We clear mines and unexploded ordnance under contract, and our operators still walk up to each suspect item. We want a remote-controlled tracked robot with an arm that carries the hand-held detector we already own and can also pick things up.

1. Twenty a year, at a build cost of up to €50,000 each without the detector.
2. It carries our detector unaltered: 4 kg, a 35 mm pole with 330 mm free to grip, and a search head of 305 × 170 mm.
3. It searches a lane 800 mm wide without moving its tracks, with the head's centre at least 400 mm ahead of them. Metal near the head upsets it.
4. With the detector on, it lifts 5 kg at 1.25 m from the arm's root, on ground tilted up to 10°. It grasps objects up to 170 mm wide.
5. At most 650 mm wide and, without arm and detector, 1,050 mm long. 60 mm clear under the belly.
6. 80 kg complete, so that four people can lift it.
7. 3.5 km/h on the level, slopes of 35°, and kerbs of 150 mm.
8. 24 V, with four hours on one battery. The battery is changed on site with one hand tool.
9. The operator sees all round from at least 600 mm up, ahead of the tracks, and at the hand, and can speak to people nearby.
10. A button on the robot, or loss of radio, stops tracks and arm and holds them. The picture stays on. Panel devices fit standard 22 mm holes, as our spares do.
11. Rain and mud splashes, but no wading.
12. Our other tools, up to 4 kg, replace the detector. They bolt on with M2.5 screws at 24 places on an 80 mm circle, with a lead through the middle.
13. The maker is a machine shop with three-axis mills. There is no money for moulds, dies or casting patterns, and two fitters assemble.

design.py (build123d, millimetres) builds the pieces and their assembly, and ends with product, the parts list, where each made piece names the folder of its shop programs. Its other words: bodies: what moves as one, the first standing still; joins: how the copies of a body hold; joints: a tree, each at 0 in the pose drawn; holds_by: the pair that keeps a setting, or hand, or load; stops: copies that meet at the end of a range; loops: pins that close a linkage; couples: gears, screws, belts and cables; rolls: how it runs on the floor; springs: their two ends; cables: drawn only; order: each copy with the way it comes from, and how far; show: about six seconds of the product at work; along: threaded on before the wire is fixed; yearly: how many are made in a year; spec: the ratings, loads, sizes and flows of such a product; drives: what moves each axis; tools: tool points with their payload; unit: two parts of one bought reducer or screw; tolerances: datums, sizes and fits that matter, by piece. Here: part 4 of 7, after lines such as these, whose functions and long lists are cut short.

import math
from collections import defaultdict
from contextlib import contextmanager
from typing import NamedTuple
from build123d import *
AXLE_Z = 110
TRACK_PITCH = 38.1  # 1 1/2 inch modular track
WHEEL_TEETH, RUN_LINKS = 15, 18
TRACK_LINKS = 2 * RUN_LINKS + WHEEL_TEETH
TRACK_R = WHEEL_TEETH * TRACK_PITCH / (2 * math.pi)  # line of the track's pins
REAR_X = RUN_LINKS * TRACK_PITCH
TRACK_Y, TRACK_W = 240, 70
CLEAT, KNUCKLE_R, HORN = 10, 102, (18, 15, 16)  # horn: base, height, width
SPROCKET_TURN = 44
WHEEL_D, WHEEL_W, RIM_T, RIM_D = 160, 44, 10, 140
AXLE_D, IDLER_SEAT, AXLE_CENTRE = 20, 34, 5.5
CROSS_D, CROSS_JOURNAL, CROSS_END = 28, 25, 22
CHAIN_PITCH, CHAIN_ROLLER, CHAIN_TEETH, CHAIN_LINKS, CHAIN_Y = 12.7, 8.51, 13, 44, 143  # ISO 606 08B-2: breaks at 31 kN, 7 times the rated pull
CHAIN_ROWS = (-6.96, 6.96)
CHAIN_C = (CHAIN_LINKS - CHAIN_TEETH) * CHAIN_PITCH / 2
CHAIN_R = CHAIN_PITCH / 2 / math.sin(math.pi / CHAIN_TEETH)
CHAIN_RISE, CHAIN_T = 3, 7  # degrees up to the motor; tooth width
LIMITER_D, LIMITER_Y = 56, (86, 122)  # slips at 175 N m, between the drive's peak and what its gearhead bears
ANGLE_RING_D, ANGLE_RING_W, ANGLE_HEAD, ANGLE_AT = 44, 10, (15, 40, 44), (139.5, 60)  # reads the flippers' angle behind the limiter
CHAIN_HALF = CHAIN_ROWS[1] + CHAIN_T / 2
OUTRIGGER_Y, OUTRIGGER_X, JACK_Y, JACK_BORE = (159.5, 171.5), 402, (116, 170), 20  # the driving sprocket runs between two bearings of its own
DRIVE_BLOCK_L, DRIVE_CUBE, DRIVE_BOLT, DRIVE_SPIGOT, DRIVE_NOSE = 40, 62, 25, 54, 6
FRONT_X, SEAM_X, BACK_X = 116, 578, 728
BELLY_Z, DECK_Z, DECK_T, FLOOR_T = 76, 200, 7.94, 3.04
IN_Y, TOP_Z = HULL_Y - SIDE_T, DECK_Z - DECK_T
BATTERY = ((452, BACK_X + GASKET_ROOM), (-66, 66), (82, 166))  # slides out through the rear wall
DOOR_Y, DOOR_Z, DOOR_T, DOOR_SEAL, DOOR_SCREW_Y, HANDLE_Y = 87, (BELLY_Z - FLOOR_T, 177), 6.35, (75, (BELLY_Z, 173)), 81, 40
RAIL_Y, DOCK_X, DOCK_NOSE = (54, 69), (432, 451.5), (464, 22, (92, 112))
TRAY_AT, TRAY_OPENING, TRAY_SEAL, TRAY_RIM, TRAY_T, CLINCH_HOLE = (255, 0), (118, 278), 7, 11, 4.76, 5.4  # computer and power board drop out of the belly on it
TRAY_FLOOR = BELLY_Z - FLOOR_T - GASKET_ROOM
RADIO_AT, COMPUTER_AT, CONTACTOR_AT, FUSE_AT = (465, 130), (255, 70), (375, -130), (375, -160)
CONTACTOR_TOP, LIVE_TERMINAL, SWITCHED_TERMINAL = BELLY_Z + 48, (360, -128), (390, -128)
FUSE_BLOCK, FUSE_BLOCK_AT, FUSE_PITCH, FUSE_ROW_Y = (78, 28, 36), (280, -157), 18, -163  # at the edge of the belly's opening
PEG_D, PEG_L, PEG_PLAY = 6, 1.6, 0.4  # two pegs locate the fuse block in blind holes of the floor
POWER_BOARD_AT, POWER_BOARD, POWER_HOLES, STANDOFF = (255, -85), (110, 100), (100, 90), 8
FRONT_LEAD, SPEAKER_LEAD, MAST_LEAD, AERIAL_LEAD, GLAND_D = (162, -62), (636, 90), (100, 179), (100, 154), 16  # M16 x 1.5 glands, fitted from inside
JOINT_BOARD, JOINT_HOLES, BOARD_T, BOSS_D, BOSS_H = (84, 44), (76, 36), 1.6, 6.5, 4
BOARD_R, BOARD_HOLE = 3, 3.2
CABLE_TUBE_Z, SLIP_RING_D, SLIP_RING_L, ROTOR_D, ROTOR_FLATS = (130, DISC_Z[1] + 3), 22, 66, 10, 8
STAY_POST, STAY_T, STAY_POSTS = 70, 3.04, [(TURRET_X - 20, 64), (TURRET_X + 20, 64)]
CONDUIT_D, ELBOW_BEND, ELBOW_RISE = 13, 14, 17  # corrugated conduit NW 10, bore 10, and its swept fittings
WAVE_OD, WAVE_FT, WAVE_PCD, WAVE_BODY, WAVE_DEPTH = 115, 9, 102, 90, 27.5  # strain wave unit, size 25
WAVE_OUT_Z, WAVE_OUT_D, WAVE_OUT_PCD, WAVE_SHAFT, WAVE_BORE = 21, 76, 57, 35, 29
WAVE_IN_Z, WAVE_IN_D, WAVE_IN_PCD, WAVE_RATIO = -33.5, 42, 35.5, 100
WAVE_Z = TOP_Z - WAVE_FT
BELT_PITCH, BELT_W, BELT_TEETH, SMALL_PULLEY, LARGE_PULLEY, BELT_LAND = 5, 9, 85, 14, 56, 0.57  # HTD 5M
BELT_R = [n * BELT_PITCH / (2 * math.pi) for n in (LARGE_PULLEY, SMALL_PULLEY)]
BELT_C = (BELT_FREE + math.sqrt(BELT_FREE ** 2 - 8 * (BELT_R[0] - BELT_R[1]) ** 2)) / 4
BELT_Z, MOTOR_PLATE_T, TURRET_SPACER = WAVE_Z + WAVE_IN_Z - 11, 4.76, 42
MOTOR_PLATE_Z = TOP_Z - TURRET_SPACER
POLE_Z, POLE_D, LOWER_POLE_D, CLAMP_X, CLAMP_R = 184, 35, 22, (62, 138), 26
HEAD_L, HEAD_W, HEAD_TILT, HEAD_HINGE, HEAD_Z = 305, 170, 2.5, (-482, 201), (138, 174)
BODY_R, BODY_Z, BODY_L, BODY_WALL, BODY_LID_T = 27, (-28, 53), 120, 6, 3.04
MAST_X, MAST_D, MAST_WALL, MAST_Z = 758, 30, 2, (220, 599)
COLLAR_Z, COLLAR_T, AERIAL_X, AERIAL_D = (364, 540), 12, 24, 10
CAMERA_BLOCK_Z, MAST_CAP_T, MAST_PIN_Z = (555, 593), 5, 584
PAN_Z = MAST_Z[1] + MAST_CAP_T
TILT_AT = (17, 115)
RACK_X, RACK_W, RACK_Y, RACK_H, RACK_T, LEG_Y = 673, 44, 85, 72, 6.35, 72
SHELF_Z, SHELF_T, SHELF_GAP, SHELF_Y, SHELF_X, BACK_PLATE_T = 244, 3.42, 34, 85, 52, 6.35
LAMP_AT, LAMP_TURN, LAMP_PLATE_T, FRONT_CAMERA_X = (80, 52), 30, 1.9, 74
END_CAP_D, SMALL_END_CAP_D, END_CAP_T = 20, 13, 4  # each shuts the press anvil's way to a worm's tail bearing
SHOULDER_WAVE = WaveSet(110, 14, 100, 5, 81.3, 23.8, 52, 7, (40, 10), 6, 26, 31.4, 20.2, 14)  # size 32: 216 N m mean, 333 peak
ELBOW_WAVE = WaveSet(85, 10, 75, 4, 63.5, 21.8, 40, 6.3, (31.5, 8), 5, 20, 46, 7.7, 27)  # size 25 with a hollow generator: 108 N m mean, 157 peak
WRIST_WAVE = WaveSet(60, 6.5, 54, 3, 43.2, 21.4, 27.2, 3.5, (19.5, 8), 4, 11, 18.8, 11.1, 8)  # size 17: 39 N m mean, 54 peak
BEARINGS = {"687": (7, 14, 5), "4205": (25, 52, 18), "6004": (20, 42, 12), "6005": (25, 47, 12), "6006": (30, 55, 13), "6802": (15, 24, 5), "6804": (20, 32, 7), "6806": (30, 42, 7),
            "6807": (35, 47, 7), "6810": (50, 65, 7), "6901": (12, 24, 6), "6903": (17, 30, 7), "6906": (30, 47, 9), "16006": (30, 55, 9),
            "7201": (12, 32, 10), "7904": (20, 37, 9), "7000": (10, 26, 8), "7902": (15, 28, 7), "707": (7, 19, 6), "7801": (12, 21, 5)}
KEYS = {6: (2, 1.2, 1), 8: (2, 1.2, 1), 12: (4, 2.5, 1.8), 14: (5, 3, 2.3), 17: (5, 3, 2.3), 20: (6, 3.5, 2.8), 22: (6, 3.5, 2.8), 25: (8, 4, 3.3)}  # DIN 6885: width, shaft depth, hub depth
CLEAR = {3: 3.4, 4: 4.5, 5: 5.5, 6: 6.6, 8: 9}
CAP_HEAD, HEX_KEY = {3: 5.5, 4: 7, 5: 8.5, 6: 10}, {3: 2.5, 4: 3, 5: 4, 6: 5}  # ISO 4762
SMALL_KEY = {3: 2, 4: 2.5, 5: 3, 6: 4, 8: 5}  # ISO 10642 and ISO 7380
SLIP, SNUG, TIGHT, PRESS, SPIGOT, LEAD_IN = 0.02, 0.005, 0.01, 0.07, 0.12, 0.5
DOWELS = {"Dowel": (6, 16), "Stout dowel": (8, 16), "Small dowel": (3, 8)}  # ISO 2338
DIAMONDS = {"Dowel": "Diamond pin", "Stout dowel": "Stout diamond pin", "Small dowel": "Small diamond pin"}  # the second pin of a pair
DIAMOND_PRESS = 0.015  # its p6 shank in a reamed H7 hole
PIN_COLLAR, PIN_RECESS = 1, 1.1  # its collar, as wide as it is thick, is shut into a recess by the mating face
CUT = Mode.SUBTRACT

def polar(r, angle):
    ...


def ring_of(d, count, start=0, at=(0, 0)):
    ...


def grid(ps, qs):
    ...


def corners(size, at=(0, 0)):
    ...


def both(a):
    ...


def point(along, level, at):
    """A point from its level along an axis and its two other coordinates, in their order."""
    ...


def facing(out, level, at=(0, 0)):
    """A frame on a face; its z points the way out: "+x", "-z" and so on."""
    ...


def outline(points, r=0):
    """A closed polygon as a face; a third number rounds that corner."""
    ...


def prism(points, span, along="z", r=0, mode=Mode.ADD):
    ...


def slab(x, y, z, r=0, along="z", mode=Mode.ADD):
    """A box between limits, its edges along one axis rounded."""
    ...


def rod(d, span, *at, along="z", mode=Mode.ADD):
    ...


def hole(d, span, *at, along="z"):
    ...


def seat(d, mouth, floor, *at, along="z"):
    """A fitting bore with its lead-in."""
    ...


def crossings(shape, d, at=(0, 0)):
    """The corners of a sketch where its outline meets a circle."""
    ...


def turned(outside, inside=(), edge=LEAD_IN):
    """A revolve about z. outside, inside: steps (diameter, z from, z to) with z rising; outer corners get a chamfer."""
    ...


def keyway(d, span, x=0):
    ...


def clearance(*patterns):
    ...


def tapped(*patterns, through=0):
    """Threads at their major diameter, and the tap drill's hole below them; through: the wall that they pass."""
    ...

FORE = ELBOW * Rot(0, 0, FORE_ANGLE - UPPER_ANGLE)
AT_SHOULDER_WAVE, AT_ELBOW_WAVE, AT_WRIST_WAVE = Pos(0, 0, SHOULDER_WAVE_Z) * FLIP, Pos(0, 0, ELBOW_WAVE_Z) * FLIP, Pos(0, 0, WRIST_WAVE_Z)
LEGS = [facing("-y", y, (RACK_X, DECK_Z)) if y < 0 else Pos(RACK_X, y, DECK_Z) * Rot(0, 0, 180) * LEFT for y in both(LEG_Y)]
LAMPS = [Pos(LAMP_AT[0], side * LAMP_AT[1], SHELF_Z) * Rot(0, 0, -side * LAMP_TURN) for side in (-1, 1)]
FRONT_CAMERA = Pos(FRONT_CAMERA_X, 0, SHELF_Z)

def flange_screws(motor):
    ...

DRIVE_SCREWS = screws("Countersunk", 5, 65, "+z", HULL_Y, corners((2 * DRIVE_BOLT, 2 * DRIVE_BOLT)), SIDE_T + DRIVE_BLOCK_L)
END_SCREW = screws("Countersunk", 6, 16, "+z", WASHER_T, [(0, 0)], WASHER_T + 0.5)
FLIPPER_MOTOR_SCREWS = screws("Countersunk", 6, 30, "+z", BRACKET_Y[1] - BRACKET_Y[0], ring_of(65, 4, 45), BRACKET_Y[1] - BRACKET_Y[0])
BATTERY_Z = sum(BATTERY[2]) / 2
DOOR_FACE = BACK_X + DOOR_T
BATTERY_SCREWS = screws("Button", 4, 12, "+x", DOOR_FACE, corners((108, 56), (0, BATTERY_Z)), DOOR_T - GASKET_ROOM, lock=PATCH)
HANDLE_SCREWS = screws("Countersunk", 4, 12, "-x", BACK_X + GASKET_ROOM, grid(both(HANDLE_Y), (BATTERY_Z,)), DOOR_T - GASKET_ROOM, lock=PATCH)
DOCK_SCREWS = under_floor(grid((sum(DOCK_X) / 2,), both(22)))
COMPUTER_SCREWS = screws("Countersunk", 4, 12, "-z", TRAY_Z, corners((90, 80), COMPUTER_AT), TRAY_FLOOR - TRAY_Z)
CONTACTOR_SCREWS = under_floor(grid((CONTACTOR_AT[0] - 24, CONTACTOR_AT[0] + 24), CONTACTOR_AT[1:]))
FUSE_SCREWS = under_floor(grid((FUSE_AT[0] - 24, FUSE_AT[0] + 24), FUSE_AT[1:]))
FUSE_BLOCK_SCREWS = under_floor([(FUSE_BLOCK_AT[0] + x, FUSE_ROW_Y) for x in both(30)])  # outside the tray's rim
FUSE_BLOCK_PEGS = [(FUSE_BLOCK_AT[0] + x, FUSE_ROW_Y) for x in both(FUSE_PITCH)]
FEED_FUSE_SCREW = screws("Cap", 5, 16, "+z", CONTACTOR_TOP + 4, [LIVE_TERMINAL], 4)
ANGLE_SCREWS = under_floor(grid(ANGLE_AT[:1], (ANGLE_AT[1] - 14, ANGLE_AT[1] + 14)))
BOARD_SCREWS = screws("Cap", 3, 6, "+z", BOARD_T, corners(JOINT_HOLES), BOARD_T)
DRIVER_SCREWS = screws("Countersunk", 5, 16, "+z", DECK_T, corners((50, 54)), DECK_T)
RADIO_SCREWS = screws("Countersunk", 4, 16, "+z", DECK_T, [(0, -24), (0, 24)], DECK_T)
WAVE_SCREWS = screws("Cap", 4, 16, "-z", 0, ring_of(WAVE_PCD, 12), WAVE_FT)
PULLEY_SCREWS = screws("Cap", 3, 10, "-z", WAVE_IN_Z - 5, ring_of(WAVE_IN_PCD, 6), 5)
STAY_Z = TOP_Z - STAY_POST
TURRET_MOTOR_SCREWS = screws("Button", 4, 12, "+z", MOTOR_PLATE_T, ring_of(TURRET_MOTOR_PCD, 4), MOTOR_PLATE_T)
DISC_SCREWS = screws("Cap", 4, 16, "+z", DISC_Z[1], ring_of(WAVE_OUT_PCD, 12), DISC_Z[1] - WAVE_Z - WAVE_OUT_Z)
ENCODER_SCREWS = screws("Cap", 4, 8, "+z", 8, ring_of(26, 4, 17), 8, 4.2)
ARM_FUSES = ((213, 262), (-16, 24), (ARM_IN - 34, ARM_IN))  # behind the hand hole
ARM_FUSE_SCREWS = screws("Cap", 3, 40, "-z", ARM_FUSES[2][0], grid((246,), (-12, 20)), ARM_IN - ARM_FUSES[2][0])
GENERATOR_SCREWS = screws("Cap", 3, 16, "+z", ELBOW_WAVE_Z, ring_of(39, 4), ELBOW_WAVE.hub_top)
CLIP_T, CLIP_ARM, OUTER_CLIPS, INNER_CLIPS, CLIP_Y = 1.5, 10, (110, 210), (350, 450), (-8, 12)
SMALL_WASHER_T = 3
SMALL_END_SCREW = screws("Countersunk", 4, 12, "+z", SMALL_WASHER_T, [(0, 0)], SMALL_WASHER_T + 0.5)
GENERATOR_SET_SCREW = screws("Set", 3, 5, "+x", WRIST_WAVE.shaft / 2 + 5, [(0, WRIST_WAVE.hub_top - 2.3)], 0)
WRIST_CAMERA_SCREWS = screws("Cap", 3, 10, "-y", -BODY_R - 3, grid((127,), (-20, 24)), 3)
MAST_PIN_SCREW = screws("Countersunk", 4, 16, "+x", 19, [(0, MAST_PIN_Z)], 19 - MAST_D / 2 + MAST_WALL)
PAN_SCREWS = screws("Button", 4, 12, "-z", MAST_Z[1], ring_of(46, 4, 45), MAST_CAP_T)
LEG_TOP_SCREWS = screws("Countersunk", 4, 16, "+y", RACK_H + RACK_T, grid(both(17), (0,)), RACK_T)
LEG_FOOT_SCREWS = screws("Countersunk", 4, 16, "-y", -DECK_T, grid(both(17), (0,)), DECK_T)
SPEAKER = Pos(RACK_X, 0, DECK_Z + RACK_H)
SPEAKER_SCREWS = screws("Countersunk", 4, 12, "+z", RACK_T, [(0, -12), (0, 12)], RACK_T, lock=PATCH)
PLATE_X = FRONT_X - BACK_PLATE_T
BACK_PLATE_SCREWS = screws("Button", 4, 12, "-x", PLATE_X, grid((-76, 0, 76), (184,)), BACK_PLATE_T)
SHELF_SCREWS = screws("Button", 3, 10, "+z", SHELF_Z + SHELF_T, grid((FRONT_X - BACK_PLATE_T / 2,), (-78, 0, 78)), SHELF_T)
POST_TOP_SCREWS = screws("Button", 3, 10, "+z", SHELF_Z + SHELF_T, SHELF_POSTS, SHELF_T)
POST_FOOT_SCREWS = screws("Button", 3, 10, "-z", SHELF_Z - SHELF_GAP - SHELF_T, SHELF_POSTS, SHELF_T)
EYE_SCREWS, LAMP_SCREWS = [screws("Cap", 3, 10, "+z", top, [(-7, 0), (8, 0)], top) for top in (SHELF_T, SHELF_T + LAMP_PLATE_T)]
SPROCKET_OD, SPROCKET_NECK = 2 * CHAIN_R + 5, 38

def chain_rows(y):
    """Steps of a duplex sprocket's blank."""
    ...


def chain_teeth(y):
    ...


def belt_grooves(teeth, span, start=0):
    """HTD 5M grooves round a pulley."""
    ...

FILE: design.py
def make_mast_cap():
    with BuildPart() as cap:
        turned([(MAST_D - 2 * MAST_WALL - 0.3, 576, MAST_Z[1]), (56, MAST_Z[1], PAN_Z)])
        hole(9, (576, PAN_Z), (-7.5, 0))
        clearance(PAN_SCREWS)
        tapped(MAST_PIN_SCREW)
    return cap.part


def make_mast_collar():
    with BuildPart() as collar:
        with BuildSketch() as shape:
            Circle(20)
            add(outline([(0, -9), (AERIAL_X + 9, -9, 9), (AERIAL_X + 9, 9, 9), (0, 9)]))
            add(outline([(-6, 0), (-6, -25), (6, -25), (6, 0)]))
            fillet(crossings(shape, 40), 3.5)
        extrude(amount=COLLAR_T)
        hole(MAST_D + 0.2, (0, COLLAR_T))
        hole(AERIAL_D, (0, COLLAR_T), (AERIAL_X, 0))
        hole(4, (-25, -14), (0, COLLAR_T / 2), along="y")  # set screw
    return collar.part


def make_mast_camera_block():
    with BuildPart() as block:
        prism([(-36, -19, 4), (19, -19, 19), (19, 19, 19), (-36, 19, 4)], CAMERA_BLOCK_Z)
        hole(MAST_D + 0.2, CAMERA_BLOCK_Z)
        seat(26, -36, -20, (0, sum(CAMERA_BLOCK_Z) / 2), along="x")
        hole(8.5, (-20, -12), (0, 568), along="x")
        clearance(MAST_PIN_SCREW)
    return block.part


def make_rack_top():
    span = (DECK_Z + RACK_H, DECK_Z + RACK_H + RACK_T)
    with BuildPart() as top:
        slab((RACK_X - RACK_W / 2, RACK_X + RACK_W / 2), both(RACK_Y), span, 4)
        hole(11, span, *grid((RACK_X - 11.5, RACK_X + 11.5), (-57, -39, -22, 0, 22, 39, 57)))
        clearance(LEG_TOP_SCREWS.at(*LEGS), SPEAKER_SCREWS.at(SPEAKER))
    return top.part


def make_rack_leg():
    with BuildPart() as leg:
        slab(both(RACK_W / 2), (0, RACK_H), both(5))
        slab(both(RACK_W / 2), (0, 8), (5, 11))
        for x, y in grid(((-12.5, -2.5), (2.5, 12.5)), ((12, 36), (42, 67))):
            slab(x, y, both(5), 3.5, mode=CUT)
        tapped(LEG_TOP_SCREWS, LEG_FOOT_SCREWS)
    return leg.part


def make_camera_back_plate():
    span = (PLATE_X, FRONT_X)
    with BuildPart() as plate:
        slab(span, both(SHELF_Y), (170, SHELF_Z))
        for y in ((-70, -8), (8, 70)):
            slab(span, y, (214, 234), 6, "x", CUT)
        clearance(BACK_PLATE_SCREWS)
        tapped(SHELF_SCREWS)
    return plate.part


def shelf(z, back):
    half = [(back, SHELF_Y), (78, SHELF_Y, 8), (SHELF_X, 52, 20)]
    prism(half + [(p[0], -p[1], *p[2:]) for p in half[::-1]], (z, z + SHELF_T))


def make_upper_shelf():
    with BuildPart() as top:
        shelf(SHELF_Z, FRONT_X)
        clearance(SHELF_SCREWS, POST_TOP_SCREWS, EYE_SCREWS.at(FRONT_CAMERA, *LAMPS))
    return top.part


def make_lamp_plate():
    span = (SHELF_T, SHELF_T + LAMP_PLATE_T)
    with BuildPart() as plate:
        slab(both(20), both(11), span, 1)
        clearance(LAMP_SCREWS)
    return plate.part


def make_lower_shelf():
    with BuildPart() as bottom:
        shelf(SHELF_Z - SHELF_GAP - SHELF_T, PLATE_X - 0.3)
        clearance(POST_FOOT_SCREWS)
    return bottom.part


# ================================================================ circuit boards
def bare_board(size, holes):
    with BuildPart() as board:
        slab(both(size[0] / 2), both(size[1] / 2), (0, BOARD_T), BOARD_R)
        hole(BOARD_HOLE, (0, BOARD_T), *corners(holes))
    return board.part


def make_joint_board():
    return bare_board(JOINT_BOARD, JOINT_HOLES)


def make_power_board():
    return bare_board(POWER_BOARD, POWER_HOLES)


# ================================================================ bought: screws, keys, bearings and fittings
def make_screw(head, d, length):
    shank, key = [(0, -length), (0.4 * d, -length), (d / 2, 0.1 * d - length)], SMALL_KEY[d]
    if head == "Cap":
        top, key, rest = d, HEX_KEY[d], [(d / 2, 0), (CAP_HEAD[d] / 2, 0), (CAP_HEAD[d] / 2, 0.9 * d), (0.45 * CAP_HEAD[d], d)]
    elif head == "Countersunk":
        top, rest = 0, [(d / 2, -0.62 * d), (1.12 * d, 0)]
    elif head == "Set":
        top, key, rest = 0, d / 2, [(d / 2, 0)]
    else:
        top, rim = 0.55 * d, 1.18 * d if head == "Flanged" else 0.95 * d
        rest = [(d / 2, 0), (rim, 0), (rim, 0.1 * d), (0.86 * d, 0.22 * d), (0.4 * d, top)]
    with BuildPart() as screw:
        with BuildSketch(Plane.XZ):
            add(outline(shank + rest + [(0, top)]))
        revolve(axis=Axis.Z)
        with BuildSketch(Plane.XY.offset(top)):
            RegularPolygon(key / 2, 6, major_radius=False)
        extrude(amount=-0.4 * d, mode=CUT)
    return screw.part


def make_key(width, length, square=False):
    with BuildPart() as key:
        slab(both(length / 2), both(width / 2), (0, min(width, 7)), 0 if square else width / 2)
    return key.part


def ring_depth(code):
    return 0.32 * (BEARINGS[code][1] - BEARINGS[code][0])


def make_inner_ring(code):
    bore, _, width = BEARINGS[code]
    with BuildPart() as ring:
        turned([(bore + ring_depth(code), 0, width)], [(bore, 0, width)], 0)
    return ring.part


def make_outer_ring(code):
    bore, outside, width = BEARINGS[code]
    race, seal = outside - ring_depth(code), bore + ring_depth(code) + 0.1
    with BuildPart() as ring:
        turned([(outside, 0, width)], [(race, 0, 0.4), (seal, 0.4, width - 0.4), (race, width - 0.4, width)], 0)
    return ring.part


def sleeve(d, bore, length):
    with BuildPart() as tube:
        turned([(d, 0, length)], [(bore, 0, length)] if bore else (), 0)
    return tube.part


def make_stay_post():
    with BuildPart() as post:
        turned([(8, 0, STAY_POST)])
        for span in ((0, 14), (STAY_POST - 14, STAY_POST)):
            hole(4, span)
    return post.part


def make_shaft_seal():
    with BuildPart() as seal:
        with BuildSketch(Plane.XZ):
            add(outline([(14, 0), (19.5, 0), (20, 0.7), (20, 6.3), (19.5, 7), (18, 7), (18, 2), (14.5, 2), (14.5, 6.6), (14, 6.6), (12.5, 5), (14, 2), (12.5, 0.7)]))
        revolve(axis=Axis.Z)
    return seal.part


def make_end_cap(d):  # a steel cup in a rubber skin, its closed face on z = 0
    with BuildPart() as cap:
        turned([(d, 0, END_CAP_T)])
        hole(d - 3, (1.2, END_CAP_T))
    return cap.part


def make_conduit_fitting():
    with BuildPart() as fitting:
        turned([(16, -8, 0), (19, 0, 9), (17.5, 9, 16)], [(12.2, -8, 4), (CONDUIT_D + 0.2, 4, 16)])
    return fitting.part


def make_conduit_elbow():
    foot = ELBOW_RISE - ELBOW_BEND
    with BuildPart() as fitting:
        turned([(16, -8, 0), (19, 0, foot)], [(12.2, -8, foot)], 0)
        with BuildSketch(Plane.XY.offset(foot)):
            Circle(8)
            Circle(6.1, mode=CUT)
        revolve(axis=Axis((-ELBOW_BEND, 0, foot), (0, -1, 0)), revolution_arc=90)
        rod(17.5, (-ELBOW_BEND - 6, -ELBOW_BEND), (0, ELBOW_RISE), along="x")
        hole(CONDUIT_D + 0.2, (-ELBOW_BEND - 6, -ELBOW_BEND), (0, ELBOW_RISE), along="x")
    return fitting.part


def make_cable_gland():
    with BuildPart() as gland:
        turned([(GLAND_D, -8, 0), (19, 0, 3.5), (15.2, 3.5, 5.5), (21.2, 5.5, 19), (18, 19, 25)], [(8, -8, 25)])
        prism(ring_of(21.9, 6), (0, 3.5))
        hole(8, (0, 3.5))
    return gland.part


def make_clinch_nut():
    with BuildPart() as nut:
        turned([(CLINCH_HOLE, -0.9, 0), (7.9, 0, 2)], [(4, -0.9, 2)], 0)
    return nut.part


def make_dowel(d, length):
    with BuildPart() as pin:
        turned([(d, 0, length)], edge=0.1 * d)
    return pin.part


def make_diamond_pin(d, length):  # its two lands lie on x, so it gives along y
    shank = length / 2 - PIN_RECESS
    with BuildPart() as pin:
        turned([(d + DIAMOND_PRESS, 0, shank), (d + 2 * PIN_COLLAR, shank, shank + PIN_COLLAR), (d - TIGHT, shank + PIN_COLLAR, length)], edge=0.3)
        with BuildSketch(Plane.XY.offset(length / 2)):
            Circle(d)
            add(outline([(0.85 * d, 0), (0, 0.4 * d), (-0.85 * d, 0), (0, -0.4 * d)]), mode=CUT)
        extrude(amount=length / 2, mode=CUT)
    return pin.part


def make_cable_clip(d):
    eye = (-CLIP_ARM, d / 2)
    with BuildPart() as clip:
        slab(both(4), (-CLIP_ARM, 4), (-CLIP_T, 0))
        rod(d + 2 * CLIP_T, both(4), eye, along="x")
        hole(d + 0.2, both(4), eye, along="x")
        hole(CLEAR[3], (-CLIP_T, 0))
    return clip.part


# ================================================================ bought: tracks, chain and belt
def on_loop(s, pitch, run, teeth, r):
    """The place s pitches along a loop round two like wheels, clockwise from the top of the first; its y points outward."""
    back, s = divmod(s % (2 * run + teeth), run + teeth / 2)
    here = Pos(min(s, run) * pitch, 0) * Rot(0, 0, -max(s - run, 0) * 360 / teeth) * Pos(0, r)
    return Pos(run * pitch, 0) * Rot(0, 0, 180) * here if back else here


def on_track(link):
    first = (90 - SPROCKET_TURN) * WHEEL_TEETH / 360 % 1
    return on_loop(first + link, TRACK_PITCH, RUN_LINKS, WHEEL_TEETH, TRACK_R)


def make_track():
    inner, knuckle, tip = WHEEL_D / 2 - TRACK_R, KNUCKLE_R - TRACK_R, AXLE_Z - TRACK_R
    spot = lambda link, x, y: (on_track(link) * Pos(x, y)).position
    with BuildPart(mode=Mode.PRIVATE) as horn:
        prism([(-HORN[0] / 2, inner + 2), (-HORN[0] / 2, inner), (-1.5, inner - HORN[1]), (1.5, inner - HORN[1]), (HORN[0] / 2, inner), (HORN[0] / 2, inner + 2)], both(HORN[2] / 2))
    with BuildPart(mode=Mode.PRIVATE) as cleat:
        prism([(-CLEAT / 2, knuckle - 1), (CLEAT / 2, knuckle - 1), (CLEAT / 2 - 0.5, tip), (0.5 - CLEAT / 2, tip)], both(CLEAT / 2))
    with BuildPart() as track:
        with BuildSketch():
            with BuildLine():
                for k in range(TRACK_LINKS):
                    Polyline(spot(k, -8, knuckle), spot(k, 7, knuckle), spot(k, 7, -4), spot(k, 8, -4), spot(k, 8, knuckle - 1))  # knuckle and hinge gap
                    ThreePointArc(spot(k, 8, knuckle - 1), spot(k + 0.5, 0, 5), spot(k + 1, -8, knuckle))
            make_face()
            with Locations((REAR_X / 2, 0)):
                SlotCenterToCenter(REAR_X, WHEEL_D, mode=CUT)
        extrude(amount=TRACK_W / 2, both=True)
        with Locations(*[on_track(k + 0.5) for k in range(TRACK_LINKS)]):
            add(horn.part)
        edge = (TRACK_W - CLEAT) / 2 - 1
        with Locations(*[on_track(k) * Pos(0, 0, z) for k in range(TRACK_LINKS) for z in (both(edge / 2) if k % 2 else (-edge, 0, edge))]):
            add(cleat.part)
        with Locations(*[on_track(k) * Pos(0, 0, z) for k in range(TRACK_LINKS) for z in both(TRACK_W / 2)]):
            Cylinder(2.2, 6, mode=CUT)  # hinge pins' ends
        with Locations(*[on_track(k + 0.5) * Pos(0, 5) for k in range(TRACK_LINKS)]):
            Box(4, 14, HORN[2], mode=CUT)  # a slot over each horn
    return track.part


def make_chain():
    first = (90 - CHAIN_RISE) * CHAIN_TEETH / 360 % 1
    pins = [on_loop(first + k, CHAIN_PITCH, CHAIN_C / CHAIN_PITCH, CHAIN_TEETH, CHAIN_R).position for k in range(CHAIN_LINKS + 1)]
    with BuildPart() as chain:
        for row in CHAIN_ROWS:
            for start, low in ((0, 3.9), (0, -5.4), (1, 5.5), (1, -7)):
                with BuildSketch(Plane.XY.offset(row + low)):
                    for a, b in zip(pins[start::2], pins[start + 1::2]):
                        SlotCenterPoint((a + b) / 2, b, 11.8)
                extrude(amount=1.5)
            rod(CHAIN_ROLLER, (row - 3.9, row + 3.9), *pins[1:])
        rod(4.45, both(15.5), *pins[1:])
    return chain.part


def make_chain_sprocket():  # with its torque limiter: keyed hub, nut, disc springs, plates and the sprocket's cup in one
    low, high = [y - CHAIN_Y for y in LIMITER_Y]
    with BuildPart() as sprocket:
        turned([(44, low, low + 7), (LIMITER_D - 6, low + 7, low + 12), (LIMITER_D, low + 12, high + 4), (SPROCKET_NECK, high + 4, -CHAIN_HALF), *chain_rows(0)], [(CROSS_JOURNAL, low, CHAIN_HALF)])
        chain_teeth(0)
        keyway(CROSS_JOURNAL, (low, high))
    return sprocket.part

def on_belt(s, h):
    """The point s teeth along the belt from the far side of the large pulley, h outside the pitch line."""
    lean = math.asin((BELT_R[0] - BELT_R[1]) / BELT_C)
    wrap, run = BELT_R[0] * (math.pi / 2 + lean), BELT_C * math.cos(lean)
    along = abs(s) / BELT_TEETH * 2 * (wrap + run + BELT_R[1] * (math.pi / 2 - lean))
    turn = math.pi - min(along, wrap) / BELT_R[0] - max(along - wrap - run, 0) / BELT_R[1]
    share = min(max(along - wrap, 0) / run, 1)
    r = BELT_R[0] + (BELT_R[1] - BELT_R[0]) * share + h
    return BELT_C * share + r * math.cos(turn), math.copysign(r * math.sin(turn), s)


def make_turret_belt():
    tooth = ((-0.3, 0.05), (-0.22, -1.3), (-0.1, -1.9), (0.1, -1.9), (0.22, -1.3), (0.3, 0.05))
    with BuildPart() as belt:
        with BuildSketch():
            lean = math.degrees(math.asin((BELT_R[0] - BELT_R[1]) / BELT_C))
            (x0, y0), (x1, y1) = [polar(r + 1.2, 90 - lean) for r in BELT_R]
            with BuildLine():
                ThreePointArc((x0, -y0), (-BELT_R[0] - 1.2, 0), (x0, y0))
                Line((x0, y0), (BELT_C + x1, y1))
                ThreePointArc((BELT_C + x1, y1), (BELT_C + BELT_R[1] + 1.2, 0), (BELT_C + x1, -y1))
                Line((BELT_C + x1, -y1), (x0, -y0))
            make_face()
            add(outline([on_belt(k - BELT_TEETH // 2 + s, h - BELT_LAND) for k in range(BELT_TEETH) for s, h in tooth]), mode=CUT)
        extrude(amount=BELT_W / 2, both=True)
    return belt.part


PULLEY_Z = MOTOR_PLATE_Z - BELT_Z


def make_motor_pulley():
    span = (PULLEY_Z - 5, PULLEY_Z + 5)
    with BuildPart() as pulley:
        rod(2 * (BELT_R[1] - BELT_LAND), span)
        belt_grooves(SMALL_PULLEY, span)
        for flange in ((span[0] - 1, span[0]), (span[1], span[1] + 1)):
            rod(26, flange)
        hole(8, (0, 2 * PULLEY_Z))
        keyway(8, (0, 2 * PULLEY_Z))
    return pulley.part


# ================================================================ bought: motors and reducer
def shaft_room(d, face):
    hole(d + 0.1, (-10, face))
    hole(d + 4.1, (-10, -5.9))


def make_gearmotor(motor):
    (w, h, t), (pilot, rise) = motor.flange, motor.pilot
    with BuildPart() as case:
        turned([(motor.d - 1, -motor.length, -0.85 * motor.length), (motor.d - 2, -0.85 * motor.length, -motor.gearhead), (motor.d, -motor.gearhead, -t)])
        slab(both(w / 2), both(h / 2), (-t, 0), 3)
        rod(pilot, (0, rise))
        hole(0.78 * pilot, (rise - 0.5, rise))
        shaft_room(motor.shaft[0], rise)
        clearance(flange_screws(motor))
    return case.part


def keyed_shaft(d, length, key):
    width, depth, _ = KEYS[d]
    with BuildPart() as shaft:
        turned([(d + 4, -9.9, -6), (d - SLIP, -6, length)], edge=0.3)
        slab((0, d / 2 - depth + width), both((width - SLIP) / 2), (length - key - 1, length - 1), (width - SLIP) / 2, "x")
    return shaft.part


def make_gearmotor_shaft(motor):
    return keyed_shaft(*motor.shaft, min(motor.shaft[1] - 4, 1.25 * motor.shaft[0]))


def make_turret_motor():
    with BuildPart() as case:
        turned([(60, -40, -30), (90, -30, 0), (30, 0, 3)])
        shaft_room(8, 3)
        tapped(TURRET_MOTOR_SCREWS)
    return case.part


def make_turret_motor_shaft():
    return keyed_shaft(8, PULLEY_Z + 6, 10)


FLIPPER_MOTOR_L = 205


def make_flipper_gearmotor():
    with BuildPart() as case:
        turned([(52, -FLIPPER_MOTOR_L, -110), (81, -110, 0), (50, 0, 5)])
        shaft_room(JACK_BORE, 5)
        tapped(FLIPPER_MOTOR_SCREWS)
    return case.part


def make_flipper_gearmotor_shaft():
    return keyed_shaft(JACK_BORE, 60, 50)


CUBE_Z = (IN_Y - DRIVE_BLOCK_L - DRIVE_CUBE, IN_Y - DRIVE_BLOCK_L)
TRACK_MOTOR_L = 221


def make_track_gearmotor():
    half, middle = DRIVE_CUBE / 2, sum(CUBE_Z) / 2
    with BuildPart() as case:
        slab(both(half), both(half), CUBE_Z, 3)
        rod(60, (-90, -half), (0, middle), along="x")  # planetary stage
        slab((-185, -90), both(30), (middle - 30, middle + 30), 8, "x")  # motor
        rod(54, (-TRACK_MOTOR_L, -185), (0, middle), along="x")  # brake and encoder
        rod(BEARINGS["6005"][1], (CUBE_Z[1], CUBE_Z[1] + 2))
        hole(38, (CUBE_Z[1], CUBE_Z[1] + 2))
        hole(30.1, CUBE_Z)
        hole(38.1, (CUBE_Z[0] + 9.9, CUBE_Z[0] + 20.1))
        tapped(DRIVE_SCREWS)
    return case.part


def make_track_gearmotor_output():
    with BuildPart() as output:
        turned([(30, *CUBE_Z)], [(AXLE_D, *CUBE_Z)])
        turned([(38, CUBE_Z[0] + 10, CUBE_Z[0] + 20)], [(29, CUBE_Z[0] + 10, CUBE_Z[0] + 20)], 0)
        keyway(AXLE_D, CUBE_Z)
    return output.part


def make_reducer_housing():
    with BuildPart() as housing:
        turned([(WAVE_BODY, -WAVE_DEPTH, 0), (WAVE_OD, 0, WAVE_FT), (WAVE_BODY, WAVE_FT, WAVE_OUT_Z - 1)], [(WAVE_SHAFT + 0.9, -WAVE_DEPTH, 2), (WAVE_OUT_D + 0.9, 2, WAVE_OUT_Z - 1)])
        clearance(WAVE_SCREWS)
    return housing.part


OUTPUT_SCREWS = DISC_SCREWS.at(Pos(0, 0, -WAVE_Z))


def make_reducer_output():
    with BuildPart() as output:
        turned([(WAVE_OUT_D, 2.3, WAVE_OUT_Z)], [(WAVE_SHAFT + 0.9, 2.3, WAVE_OUT_Z)])
        tapped(OUTPUT_SCREWS)
    return output.part


def make_reducer_input():
    with BuildPart() as shaft:
        turned([(WAVE_IN_D, WAVE_IN_Z, -WAVE_DEPTH - 0.4), (WAVE_SHAFT, -WAVE_DEPTH - 0.4, WAVE_OUT_Z + 1)], [(WAVE_BORE, WAVE_IN_Z, WAVE_OUT_Z + 1)])
        tapped(PULLEY_SCREWS, through=5.5)
    return shaft.part


def make_circular_spline(wave):  # the fine teeth are left smooth
    with BuildPart() as ring:
        turned([(wave.d, 0, wave.width)], [(wave.teeth_d + 0.1, 0, wave.width)])
        hole(wave.screw + 0.5, (0, wave.width), *ring_of(wave.bolts, 12))
    return ring.part


def make_flexspline(wave):
    r, wall, boss, low = wave.teeth_d / 2 - 0.2, 0.8, wave.boss / 2, -wave.cup
    with BuildPart() as cup:
        with BuildSketch(Plane.XZ):
            add(outline([(wave.bore / 2, low), (boss, low), (boss, low + 0.5), (r, low + 0.5, 3), (r, wave.width), (r - wall, wave.width), (r - wall, low + 0.5 + wall, 3 - wall),
                         (boss, low + 0.5 + wall), (boss, low + wave.boss_t), (wave.bore / 2, low + wave.boss_t)]))
        revolve(axis=Axis.Z)
        hole(CLEAR[wave.boss_screw], (low, 0), *ring_of(*wave.boss_bolts))
    return cup.part


def make_wave_generator(wave):  # its ellipse and its thin bearing are left out
    with BuildPart() as plug:
        rod(wave.teeth_d - 2.2, (0, wave.width - 0.3))
        if wave is ELBOW_WAVE:
            seat(wave.hub, wave.width - 0.3, wave.hub_top)
            clearance(GENERATOR_SCREWS.at(AT_ELBOW_WAVE.inverse()))
        else:
            rod(wave.hub, (0, wave.hub_top))
        hole(wave.shaft, (0, wave.hub_top))
        if wave is SHOULDER_WAVE:
            keyway(wave.shaft, (0, wave.hub_top))
        if wave is WRIST_WAVE:
            hole(GENERATOR_SET_SCREW.d, (0, wave.hub / 2), (0, GENERATOR_SET_SCREW.places[0].position.Z), along="x")
    return plug.part


def make_slip_ring():
    with BuildPart() as case:
        turned([(SLIP_RING_D, 0, SLIP_RING_L)], [(ROTOR_D + 0.1, 0, 3), (14.1, 3, 9), (6, 9, SLIP_RING_L)])
    return case.part


def make_slip_ring_rotor():
    tip = STAY_Z - STAY_T - 2 - CABLE_TUBE_Z[0]
    with BuildPart() as rotor:
        turned([(ROTOR_D, tip, 3.1), (14, 3.1, 8.9)], [(6, tip, 8.9)])
        for s in (-1, 1):
            slab((s * ROTOR_FLATS / 2, s * ROTOR_D), both(ROTOR_D), (tip, -2), mode=CUT)
    return rotor.part


def make_joint_encoder():
    with BuildPart() as encoder:
        turned([(36, -12, 0)])
        tapped(ENCODER_SCREWS)
    return encoder.part


# ================================================================ bought: supply and electronics
def cased(size, at, z, pattern, fins=0):
    with BuildPart() as case:
        slab((at[0] - size[0] / 2, at[0] + size[0] / 2), (at[1] - size[1] / 2, at[1] + size[1] / 2), (z, z + size[2]), 4)
        for k in range(fins):
            x = at[0] + (k - (fins - 1) / 2) * 9
            slab((x - 2.5, x + 2.5), (at[1] - size[1] / 2, at[1] + size[1] / 2), (z + 0.8 * size[2], z + size[2]), mode=CUT)
        tapped(pattern)
    return case.part


def dock_nose(start, play, mode=Mode.ADD):
    tip, half, (low, high) = DOCK_NOSE
    slab((start, tip + 5 * play), both(half + play), (low - play, high + play), 5, "x", mode)


def make_battery():
    with BuildPart() as case:
        slab(*BATTERY, 6, "x")
        chamfer(case.faces().sort_by(Axis.X)[0].edges(), 2)
        dock_nose(BATTERY[0][0], 0.2, CUT)
        tapped(BATTERY_SCREWS)
    return case.part


def make_battery_dock():  # the battery plugs itself on to it, and its nose holds the front end down
    with BuildPart() as dock:
        slab(DOCK_X, both(30), (BELLY_Z, DOCK_NOSE[2][1] + 4), 3)
        dock_nose(DOCK_X[1], 0)
        chamfer(dock.faces().sort_by(Axis.X)[-1].edges(), 2)
        tapped(DOCK_SCREWS)
    return dock.part


def make_battery_handle():
    with BuildPart() as handle:
        with BuildSketch(Plane.XY.offset(BATTERY_Z - 4)):
            for x, y, r, mode in ((30, HANDLE_Y + 5, 12, Mode.ADD), (23, HANDLE_Y - 5, 5, CUT)):
                add(outline([(DOOR_FACE, -y), (DOOR_FACE + x, -y, r), (DOOR_FACE + x, y, r), (DOOR_FACE, y)]), mode=mode)
        extrude(amount=8)
        tapped(HANDLE_SCREWS)
    return handle.part


COMPUTER_SIZE, COMPUTER_PLUGS = (110, 100, 40), (-42, -28, -14, 0, 14, 28, 42)


def make_computer():  # its sockets face the free middle of the tray
    face = COMPUTER_AT[1] - COMPUTER_SIZE[1] / 2
    with BuildPart() as computer:
        add(cased(COMPUTER_SIZE, COMPUTER_AT, TRAY_FLOOR, COMPUTER_SCREWS, 9))
        for x in COMPUTER_PLUGS:
            slab((COMPUTER_AT[0] + x - 5, COMPUTER_AT[0] + x + 5), (face, face + 4), (TRAY_FLOOR + 16, TRAY_FLOOR + 25), mode=CUT)
    return computer.part


def make_contactor():
    with BuildPart() as contactor:
        add(cased((60, 32, CONTACTOR_TOP - BELLY_Z), CONTACTOR_AT, BELLY_Z, CONTACTOR_SCREWS))
        tapped(FEED_FUSE_SCREW)
    return contactor.part


def make_feed_fuse():  # its tab lies on the contactor's live terminal, so that no thin core is ahead of it
    x, y = LIVE_TERMINAL
    with BuildPart() as holder:
        slab((x - 5, x + 5), (y - 10, y + 5), (CONTACTOR_TOP, CONTACTOR_TOP + FEED_FUSE_SCREW.grip), 3)
        slab((x - 7, x + 17), (y - 18, y - 6), (CONTACTOR_TOP, CONTACTOR_TOP + 18), 2)
        clearance(FEED_FUSE_SCREW)
    return holder.part


def make_arm_fuse_box():
    with BuildPart() as case:
        slab(*ARM_FUSES, 3)
        clearance(ARM_FUSE_SCREWS)
    return case.part


def make_flipper_encoder():
    return cased(ANGLE_HEAD, ANGLE_AT, BELLY_Z, ANGLE_SCREWS)


def make_main_fuse():
    return cased((60, 18, 24), FUSE_AT, BELLY_Z, FUSE_SCREWS)


def make_fuse_block():  # its studs are on top, and its three fuses pull out toward the belly's opening
    with BuildPart() as block:
        add(cased(FUSE_BLOCK, FUSE_BLOCK_AT, BELLY_Z, FUSE_BLOCK_SCREWS))
        rod(PEG_D, (BELLY_Z - PEG_L, BELLY_Z), *FUSE_BLOCK_PEGS)
        chamfer(block.edges().group_by(Axis.Z)[0], LEAD_IN)
    return block.part


def make_track_driver():
    return cased((96, 72, -24), (0, 0), 0, DRIVER_SCREWS, 8)


def make_radio():
    return cased((56, 64, -22), (0, 0), 0, RADIO_SCREWS)


def panel_device(front):
    with BuildPart() as device:
        turned([(19, -26, -14), (22, -14, 0), *front])
    return device.part


def make_stop_button():
    return panel_device([(29.5, 0, 11), (18, 11, 18)])


def make_stop_button_head():
    with BuildPart() as head:
        rod(40, (18, 32))
        fillet(head.edges().group_by(Axis.Z)[-1], 9)
    return head.part


def make_key_switch():
    return panel_device([(30, 0, 6), (19, 6, 9)])


def make_charging_socket():
    return panel_device([(28, 0, 3), (24, 3, 14)])


# ================================================================ bought: cameras, lamps and loudspeaker
PAN_D, PAN_SEAM, YOKE_TOP, YOKE_SLOT, BOSS_R = 100, 24, 64, 24, 20
CAMERA_X, CAMERA_H = (-47, 36), 52


def make_pan_base():
    with BuildPart() as base:
        turned([(PAN_D + 6, 0, 9), (PAN_D, 9, PAN_SEAM)], edge=1)
        hole(40.1, (14, PAN_SEAM))
        tapped(PAN_SCREWS.at(Pos(0, 0, -PAN_Z)))
    return base.part


def make_pan_yoke():
    x, z = TILT_AT
    with BuildPart() as yoke:
        turned([(40, 14.1, PAN_SEAM + 1), (PAN_D, PAN_SEAM + 1, YOKE_TOP - 8)], edge=1)
        with Locations((0, 0, YOKE_TOP - 8)):
            Cone(PAN_D / 2 - 1, PAN_D / 2 - 6, z - YOKE_TOP + 8, align=(Align.CENTER, Align.CENTER, Align.MIN))
        prism([(-60, YOKE_TOP - 4), (-30, YOKE_TOP - 4, 10), (-20, z - 22, 20), (x - BOSS_R, z), (-60, z)], both(60), "y", mode=CUT)
        prism([(60, YOKE_TOP - 8), (60, z), (x + BOSS_R - 4, z), (x + 14, z - 30, 20), (46, YOKE_TOP - 8)], both(60), "y", mode=CUT)
        rod(2 * BOSS_R, both(46), TILT_AT, along="y")
        fillet(yoke.edges().filter_by(GeomType.CIRCLE).filter_by(lambda e: abs(e.arc_center.Y) > 45), 2)
        slab(both(60), both(YOKE_SLOT), (YOKE_TOP - 4, z + BOSS_R), mode=CUT)
        hole(2 * math.hypot(CAMERA_X[0], CAMERA_H / 2) + 2, both(YOKE_SLOT), TILT_AT, along="y")
        hole(12.1, both(34), TILT_AT, along="y")
        hole(30, (-51, -42), (-4, 70), along="y")
        rod(28, (-49.5, -YOKE_SLOT - 1), (-4, 70), along="y")  # round cover, with its seam
        for at in ((0, 36), (-1, 79), (-2, 95)):
            hole(7, (-51, -42), at, along="y")  # sunk screws
            rod(5.5, (-44, -42), at, along="y")
    return yoke.part


def make_tilt_camera():
    with BuildPart() as camera:
        slab((CAMERA_X[0] + 14, CAMERA_X[1]), both(YOKE_SLOT - 1), both(CAMERA_H / 2), 15, "x")
        fillet(camera.faces().sort_by(Axis.X)[-1].edges(), 12)
        for s in (-1, 1):
            slab(CAMERA_X, (s * (YOKE_SLOT - 2), s * YOKE_SLOT), both(0.5), mode=CUT)  # seam of its two shells
            hole(5, (s * (YOKE_SLOT - 5), s * YOKE_SLOT), (-27, 3.5), (22, 3.5), along="y")  # their screws
        rod(12, both(33.9), along="y")
    return camera.part


def make_tilt_camera_hood():
    with BuildPart() as hood:
        slab((CAMERA_X[0], CAMERA_X[0] + 14), both(YOKE_SLOT - 1), both(CAMERA_H / 2), 15, "x")
        fillet(hood.faces().sort_by(Axis.X)[0].edges(), 5)
        hole(34, (CAMERA_X[0], CAMERA_X[0] + 3), along="x")
    return hood.part


def make_shelf_housing():
    with BuildPart() as housing:
        slab(both(16), both(17), (-SHELF_GAP, 0), 2)
        hole(30, (-16, -12), (0, -SHELF_GAP / 2), along="x")
        tapped(EYE_SCREWS)
    return housing.part


def make_shelf_lens():
    with BuildPart() as lens:
        rod(30, (-20, -12), (0, -SHELF_GAP / 2), along="x")
        hole(25, (-20, -19), (0, -SHELF_GAP / 2), along="x")
    return lens.part


def make_mast_camera():
    with BuildPart() as camera:
        turned([(25.9, 0, 14)])
        hole(20, (12, 14))
    return camera.part


def make_grommet(neck, bore):
    with BuildPart() as grommet:
        turned([(neck + 3, -4.2, -3), (neck, -3, 0), (neck + 3, 0, 1.2)], [(bore, -4.2, 1.2)], 0.4)
    return grommet.part


def make_loudspeaker():
    with BuildPart() as speaker:
        rod(48, (-22, 12), (0, -26), along="x")
        fillet(speaker.edges().filter_by(GeomType.CIRCLE), 3)
        hole(38, (-22, -19), (0, -26), along="x")
        slab(both(5), both(17), (-20, 0), 2)
        tapped(SPEAKER_SCREWS)
    return speaker.part


WRIST_CAMERA = ((133, 168), (-82, -52), (-13, 17))


def make_wrist_camera():
    x, y, z = WRIST_CAMERA
    with BuildPart() as camera:
        slab(x, y, z, 3, "x")
        slab((x[0] - 12, x[0] + 5), (-BODY_R - 3, -BODY_R), (-25, 29), 2, "y")
        slab((x[0], x[0] + 5), (y[1], -BODY_R - 3), (z[0] + 4, z[1] - 4))
        hole(22, (x[1] - 2, x[1]), (sum(y) / 2, sum(z) / 2), along="x")
        for seam in (x[0] + 3, x[1] - 4):  # of its end caps
            slab((seam, seam + 1), (y[0], y[1] - 1), z, mode=CUT)
            slab((seam, seam + 1), (y[0] + 1, y[1]), (z[0] + 1, z[1] - 1), 3, "x")
        clearance(WRIST_CAMERA_SCREWS)
    return camera.part


# ================================================================ bought: the detector (x along its pole, y toward the robot)
CASE_LENGTH, CASE_DEPTH, CASE_HALF, POLE_END = (-480, -146), (-76, -20), 47, 668
HEAD_PIN = 10
GRIP_LINE = ((-190, -68), (-148, -214))


def octagon(y, half, corner):
    side = [(y[0], half - corner), (y[0] + corner, half), (y[1] - corner, half), (y[1], half - corner)]
    return side + [(p, -q) for p, q in side[::-1]]


def make_detector_housing():
    (rear, front), (top, under) = CASE_LENGTH, CASE_DEPTH
    with BuildPart() as housing:
        prism(octagon(CASE_DEPTH, CASE_HALF, 14), (rear, front - 14), "x", 3)
        for x, shrink in ((front - 14, 0), (front, 12)):
            with BuildSketch(Plane.YZ.offset(x)):
                add(outline(octagon((top + shrink, under), CASE_HALF - shrink, 14), 3))
        loft()
        for s in (-1, 1):
            prism([(rear, top + 13), (-305, top + 13), (-285, top), (-290, top), (-306, top + 10), (rear, top + 10)], (s * 30, s * CASE_HALF), mode=CUT)  # folded arm rest
            slab((rear, front - 14), (under - 16, under - 15), (s * (CASE_HALF - 1), s * CASE_HALF), mode=CUT)  # seam
            for x in (-432, -387):
                prism([(under - 16, s * CASE_HALF), (under - 16, s * (CASE_HALF - 1)), (under, s * (CASE_HALF - 17)), (under, s * CASE_HALF)], (x, x + 1), "x", mode=CUT)  # battery door
            sunk = grid(range(-416, -165, 50), (s * (CASE_HALF - 11),))
            hole(7, (under - 8, under), *sunk, along="y")  # the shells' screws
            rod(5, (under - 8, under - 5), *sunk, along="y")
            rod(9, (s * 30, s * (CASE_HALF - 3)), (-417, top + 5))  # the arm rest's stud
        slab((-283, -158), (under, 21), both(25), 9, "x")
        slab((-283, -158), (under - 4, 0), both(25))
        slab((-421, -385), (under - 4, 19), both(24), 8)
        slab((-388, -372), (under - 4, 27), both(27), 5, "x")
        slab((-241, -227), (15, 33), both(8), 3)  # latch
        slab((-396, -394), (1, 19), both(24), mode=CUT)  # slit of the pole's clamp
        for s in (-1, 1):
            hole(6, (s * 19, s * 27), (-392, -4))  # its screw
        (x0, y0), (x1, y1) = GRIP_LINE
        for share, d in ((0, 46), (0.15, 40), (0.55, 40), (1, 41)):
            with BuildSketch(Plane((x0 + (x1 - x0) * share, y0 + (y1 - y0) * share, 0), x_dir=(0, 0, 1), z_dir=(x1 - x0, y1 - y0, 0))):
                Ellipse(0.44 * d, d / 2)
        loft()
        with BuildPart(mode=Mode.PRIVATE) as panel:
            prism([(-178, -221), (-133, -293), (-116, -283), (-93, -240), (-121, -189)], both(32), r=5)
            fillet(panel.edges().filter_by(Plane.XY), 4)
        add(panel.part)
        for s in (-1, 1):
            prism([(-141, -236), (-137, -243), (-103, -222), (-108, -213)], (s * 28, s * 32), mode=CUT)
        hole(POLE_D, (-372, -150), along="x")
    return housing.part


def make_detector_hinge():
    with BuildPart() as hinge:
        for x in ((-475, -440), (-436, -388)):
            slab(x, (-61, -45), (0, 3), 2)
        slab((-441, -435), (-57, -49), (0, 2))
        rod(6, (3, 4.5), *grid((-467, -445, -425, -410, -395), (-53,)))  # rivets
    return hinge.part


def make_detector_pole():
    with BuildPart() as pole:
        turned([(POLE_D, -372, 184), (44, 184, 232), (50, 232, 268), (LOWER_POLE_D, 268, POLE_END)], edge=1.5)
        hole(9, (236, 268), *ring_of(56, 10))  # flutes of the lock nut
    return pole.part


def head_outline(rear, front, half, tail):
    """Plan of the search head: square at the rear, oval toward the front."""
    side = [(rear + (front - rear) * u, tail + (half - tail) * v if k < 3 else half * v) for k, (u, v) in enumerate(((0, 0), (0.2, 0.55), (0.5, 1), (0.76, 0.84), (0.93, 0.44)))]
    with BuildSketch(mode=Mode.PRIVATE) as plan:
        with BuildLine():
            Spline(*side, (front, 0), *[(x, -y) for x, y in side[::-1]])
            Line((rear, -tail), (rear, tail))
        make_face()
    return plan.sketch


def make_search_head():
    rear, (low, high) = 25, [z - HEAD_HINGE[1] for z in HEAD_Z]
    with BuildPart() as head:
        with BuildSketch(Plane.XY.offset(low)):
            add(head_outline(rear, rear - HEAD_L, HEAD_W / 2, 55))
        extrude(amount=high - low)
        chamfer(head.edges().filter_by(Plane.XY), 3)
        for rise, back, nose, half in ((-1, 0, 12, 74), (11, 0, 17, 72), (21, 1, 32, 65), (29, 4, 58, 52), (34, 9, 95, 33)):
            with BuildSketch(Plane.XY.offset(high + rise)):
                add(head_outline(-48 - back, rear - HEAD_L + nose, half, 0.82 * half))
        loft()
        for s in (-1, 1):
            prism([(-21, high - 4), (21, high - 4), (21, 21, 21), (-21, 21, 21)], (s * 24, s * 50), "y")
        hole(HEAD_PIN, both(50), along="y")
        slab((rear - 1, rear + 1), both(60), ((low + high) / 2 - 1, (low + high) / 2), mode=CUT)  # seam of its two shells
    return head.part


DETECTOR = FORE * Pos(0, 0, POLE_Z)
SEARCH_HEAD = Pos(HEAD_HINGE[0], -POLE_Z, HEAD_HINGE[1]) * Rot(0, HEAD_TILT, 0)


def make_head_yoke():
    x, y, _ = (DETECTOR.inverse() * SEARCH_HEAD).position
    with BuildPart() as yoke:
        rod(29, (POLE_END - 18, POLE_END + 8), along="x")
        prism([(POLE_END + 2, -13), (x - 8, y - 12), (x + 8, y + 12), (POLE_END + 8, 13)], both(13))
        rod(32, both(24), (x, y))
        rod(HEAD_PIN, both(50), (x, y))
        hole(LOWER_POLE_D, (POLE_END - 18, POLE_END), along="x")
    return yoke.part


# ================================================================ fitting: every copy, in the order in which it goes in
PLACES, BODIES, JOINS, BENCH = defaultdict(list), defaultdict(list), [], [[]]
WAYS = {sign + axis: Vector(point(axis, int(sign + "1"), (0, 0))) for sign in "+-" for axis in "xyz"}


def spot(frame, *at):
    return [round(v, 3) for v in (frame * Pos(*at or (0, 0, 0))).position]


def heading(frame, way, length=1):
    return [round(v, 5) for v in ((frame * Pos(WAYS[way] * length)).position - frame.position)]


def copy(piece, body, place):
    PLACES[piece].append(place)
    BODIES[body].append(f"{piece}-{len(PLACES[piece])}")
    return BODIES[body][-1]


def step(names, frame=Pos(), way=None, travel=120, **how):
    """way: where the copies come from, in that frame; several (way, length) pairs make a path."""
    if isinstance(way, str):
        how.update({"from": heading(frame, way), "travel": travel})
    elif way:
        how["path"] = [heading(frame, *move) for move in way]
    BENCH[-1].append({"put": list(names), **how})


def put(piece, body, place=Pos(), way=None, travel=120, **how):
    name = copy(piece, body, place)
    step([name], place, way, travel, **how)
    return name


@contextmanager
def group(name, frame=Pos(), way=None, travel=200, **how):
    BENCH.append([])
    yield
    steps = BENCH.pop()
    BENCH[-1].append({"group": name, "steps": steps})
    step(["@" + name], frame, way, travel, **how)


def join(kind, first, *others):
    JOINS.extend([first, other, kind] for other in others)


SCREW_KINDS, KEY_KINDS = {}, {}


def fasten(body, frame, *patterns, travel=0):
    names = []
    for s in patterns:
        piece = f"{s.head} screw M{s.d}x{s.length}{s.grade and ', class ' + s.grade}, {s.lock}"
        SCREW_KINDS[piece], batches = (*s[:3], s.grade, s.lock), defaultdict(list)
        for place in s.places:
            names.append(copy(piece, body, frame * place * Pos(0, 0, -s.sink)))
            batches[tuple(heading(frame * place, "+z"))].append(names[-1])
        for way, batch in batches.items():
            BENCH[-1].append({"put": batch, "from": list(way), "travel": travel or s.length + s.sink + 5})
    return names


def fit_key(body, shaft, d, z, length, square=False, way="+z"):
    width, depth, _ = KEYS[d]
    piece = f"Key {width}x{min(width, 7)}x{length}" + ", square ends" * square
    KEY_KINDS[piece] = width, length, square
    return put(piece, body, shaft * facing("+x", d / 2 - depth, (0, z)) * Rot(0, 0, 90), way, 20)


def fit_dowels(piece, body, frame, out, face, points, tight, travel=30):
    """Each stands half in either side of the joint's face; tight: the copy that holds them."""
    pins = [put(piece, body, frame * facing(out, face, at) * Pos(0, 0, -DOWELS[piece][1] / 2), "+z", travel) for at in points]
    for pin in pins:
        join("press", pin, tight)
    return pins


def fit_pin_pair(piece, body, frame, out, face, points, tight):
    """A round dowel locates; a diamond pin, its lands across the line between the two, clocks and takes up the scatter of the holes' distance."""
    (p0, q0), (p1, q1) = points
    dowel, = fit_dowels(piece, body, frame, out, face, points[:1], tight)
    place = frame * facing(out, face, points[1]) * Pos(0, 0, -DOWELS[piece][1] / 2) * Rot(0, 0, 90 * (abs(p1 - p0) > abs(q1 - q0)))
    join("press", put(DIAMONDS[piece], body, place, "+z", 30), tight)
    return dowel


def fit_bearing(code, frame, z, inner, outer, way, travel=60):
    """z: its lower face in the frame; inner, outer: the bodies of its rings."""
    place = frame * Pos(0, 0, z)
    rings = copy(f"Bearing {code} inner ring", inner, place), copy(f"Bearing {code} outer ring", outer, place)
    step(rings, place, way, travel)
    return rings


def seated(rings, shaft, housing):
    join("press", rings[0], shaft)
    join("press", rings[1], housing)


def fit_unit(frame, way, travel, *parts):
    """The parts (piece, body[, place]) of one bought unit."""
    names = [copy(piece, body, place[0] if place else frame) for piece, body, *place in parts]
    step(names, frame, way, travel)
    return names


def fit_board(body, frame):
    put("Joint board", body, frame, "+z", 40)
    fasten(body, frame, BOARD_SCREWS)


def fit_end_washer(body, frame, piece="End washer", screw=END_SCREW):
    put(piece, body, frame, "+z", 40)
    return fasten(body, frame, screw)[0]


def fit_magnet(body, frame):
    screw = fit_end_washer(body, frame, "Small washer", SMALL_END_SCREW)
    join("glue", put("Encoder magnet", body, frame * Pos(0, 0, SMALL_WASHER_T), "+z", 40), screw)


def fit_end_cap(piece, gears, link, frame, housing):
    join("press", put(piece, link, frame * Pos(0, 0, gears.tail - 0.5 - END_CAP_T), "-z", 20), housing)


def fit_worm(piece, gears, body, link, frame, tail, housing):
    """The head bearing is pressed on at the bench; then the worm is screwed past its wheel into the tail bearing."""
    with group(body, frame, "+z", gears.head - gears.tail + 10, lead=gears.lead, at=spot(frame)):
        worm_copy = put(piece, body, frame)
        head = fit_bearing(gears.head_bearing, frame, gears.head - BEARINGS[gears.head_bearing][2], body, link, "+z", 20)
    for rings in (tail, head):
        seated(rings, worm_copy, housing)

def fit_tail_bearing(gears, body, link, frame):
    return fit_bearing(gears.tail_bearing, frame, gears.tail, body, link, "+z", gears.head - gears.tail + 10)
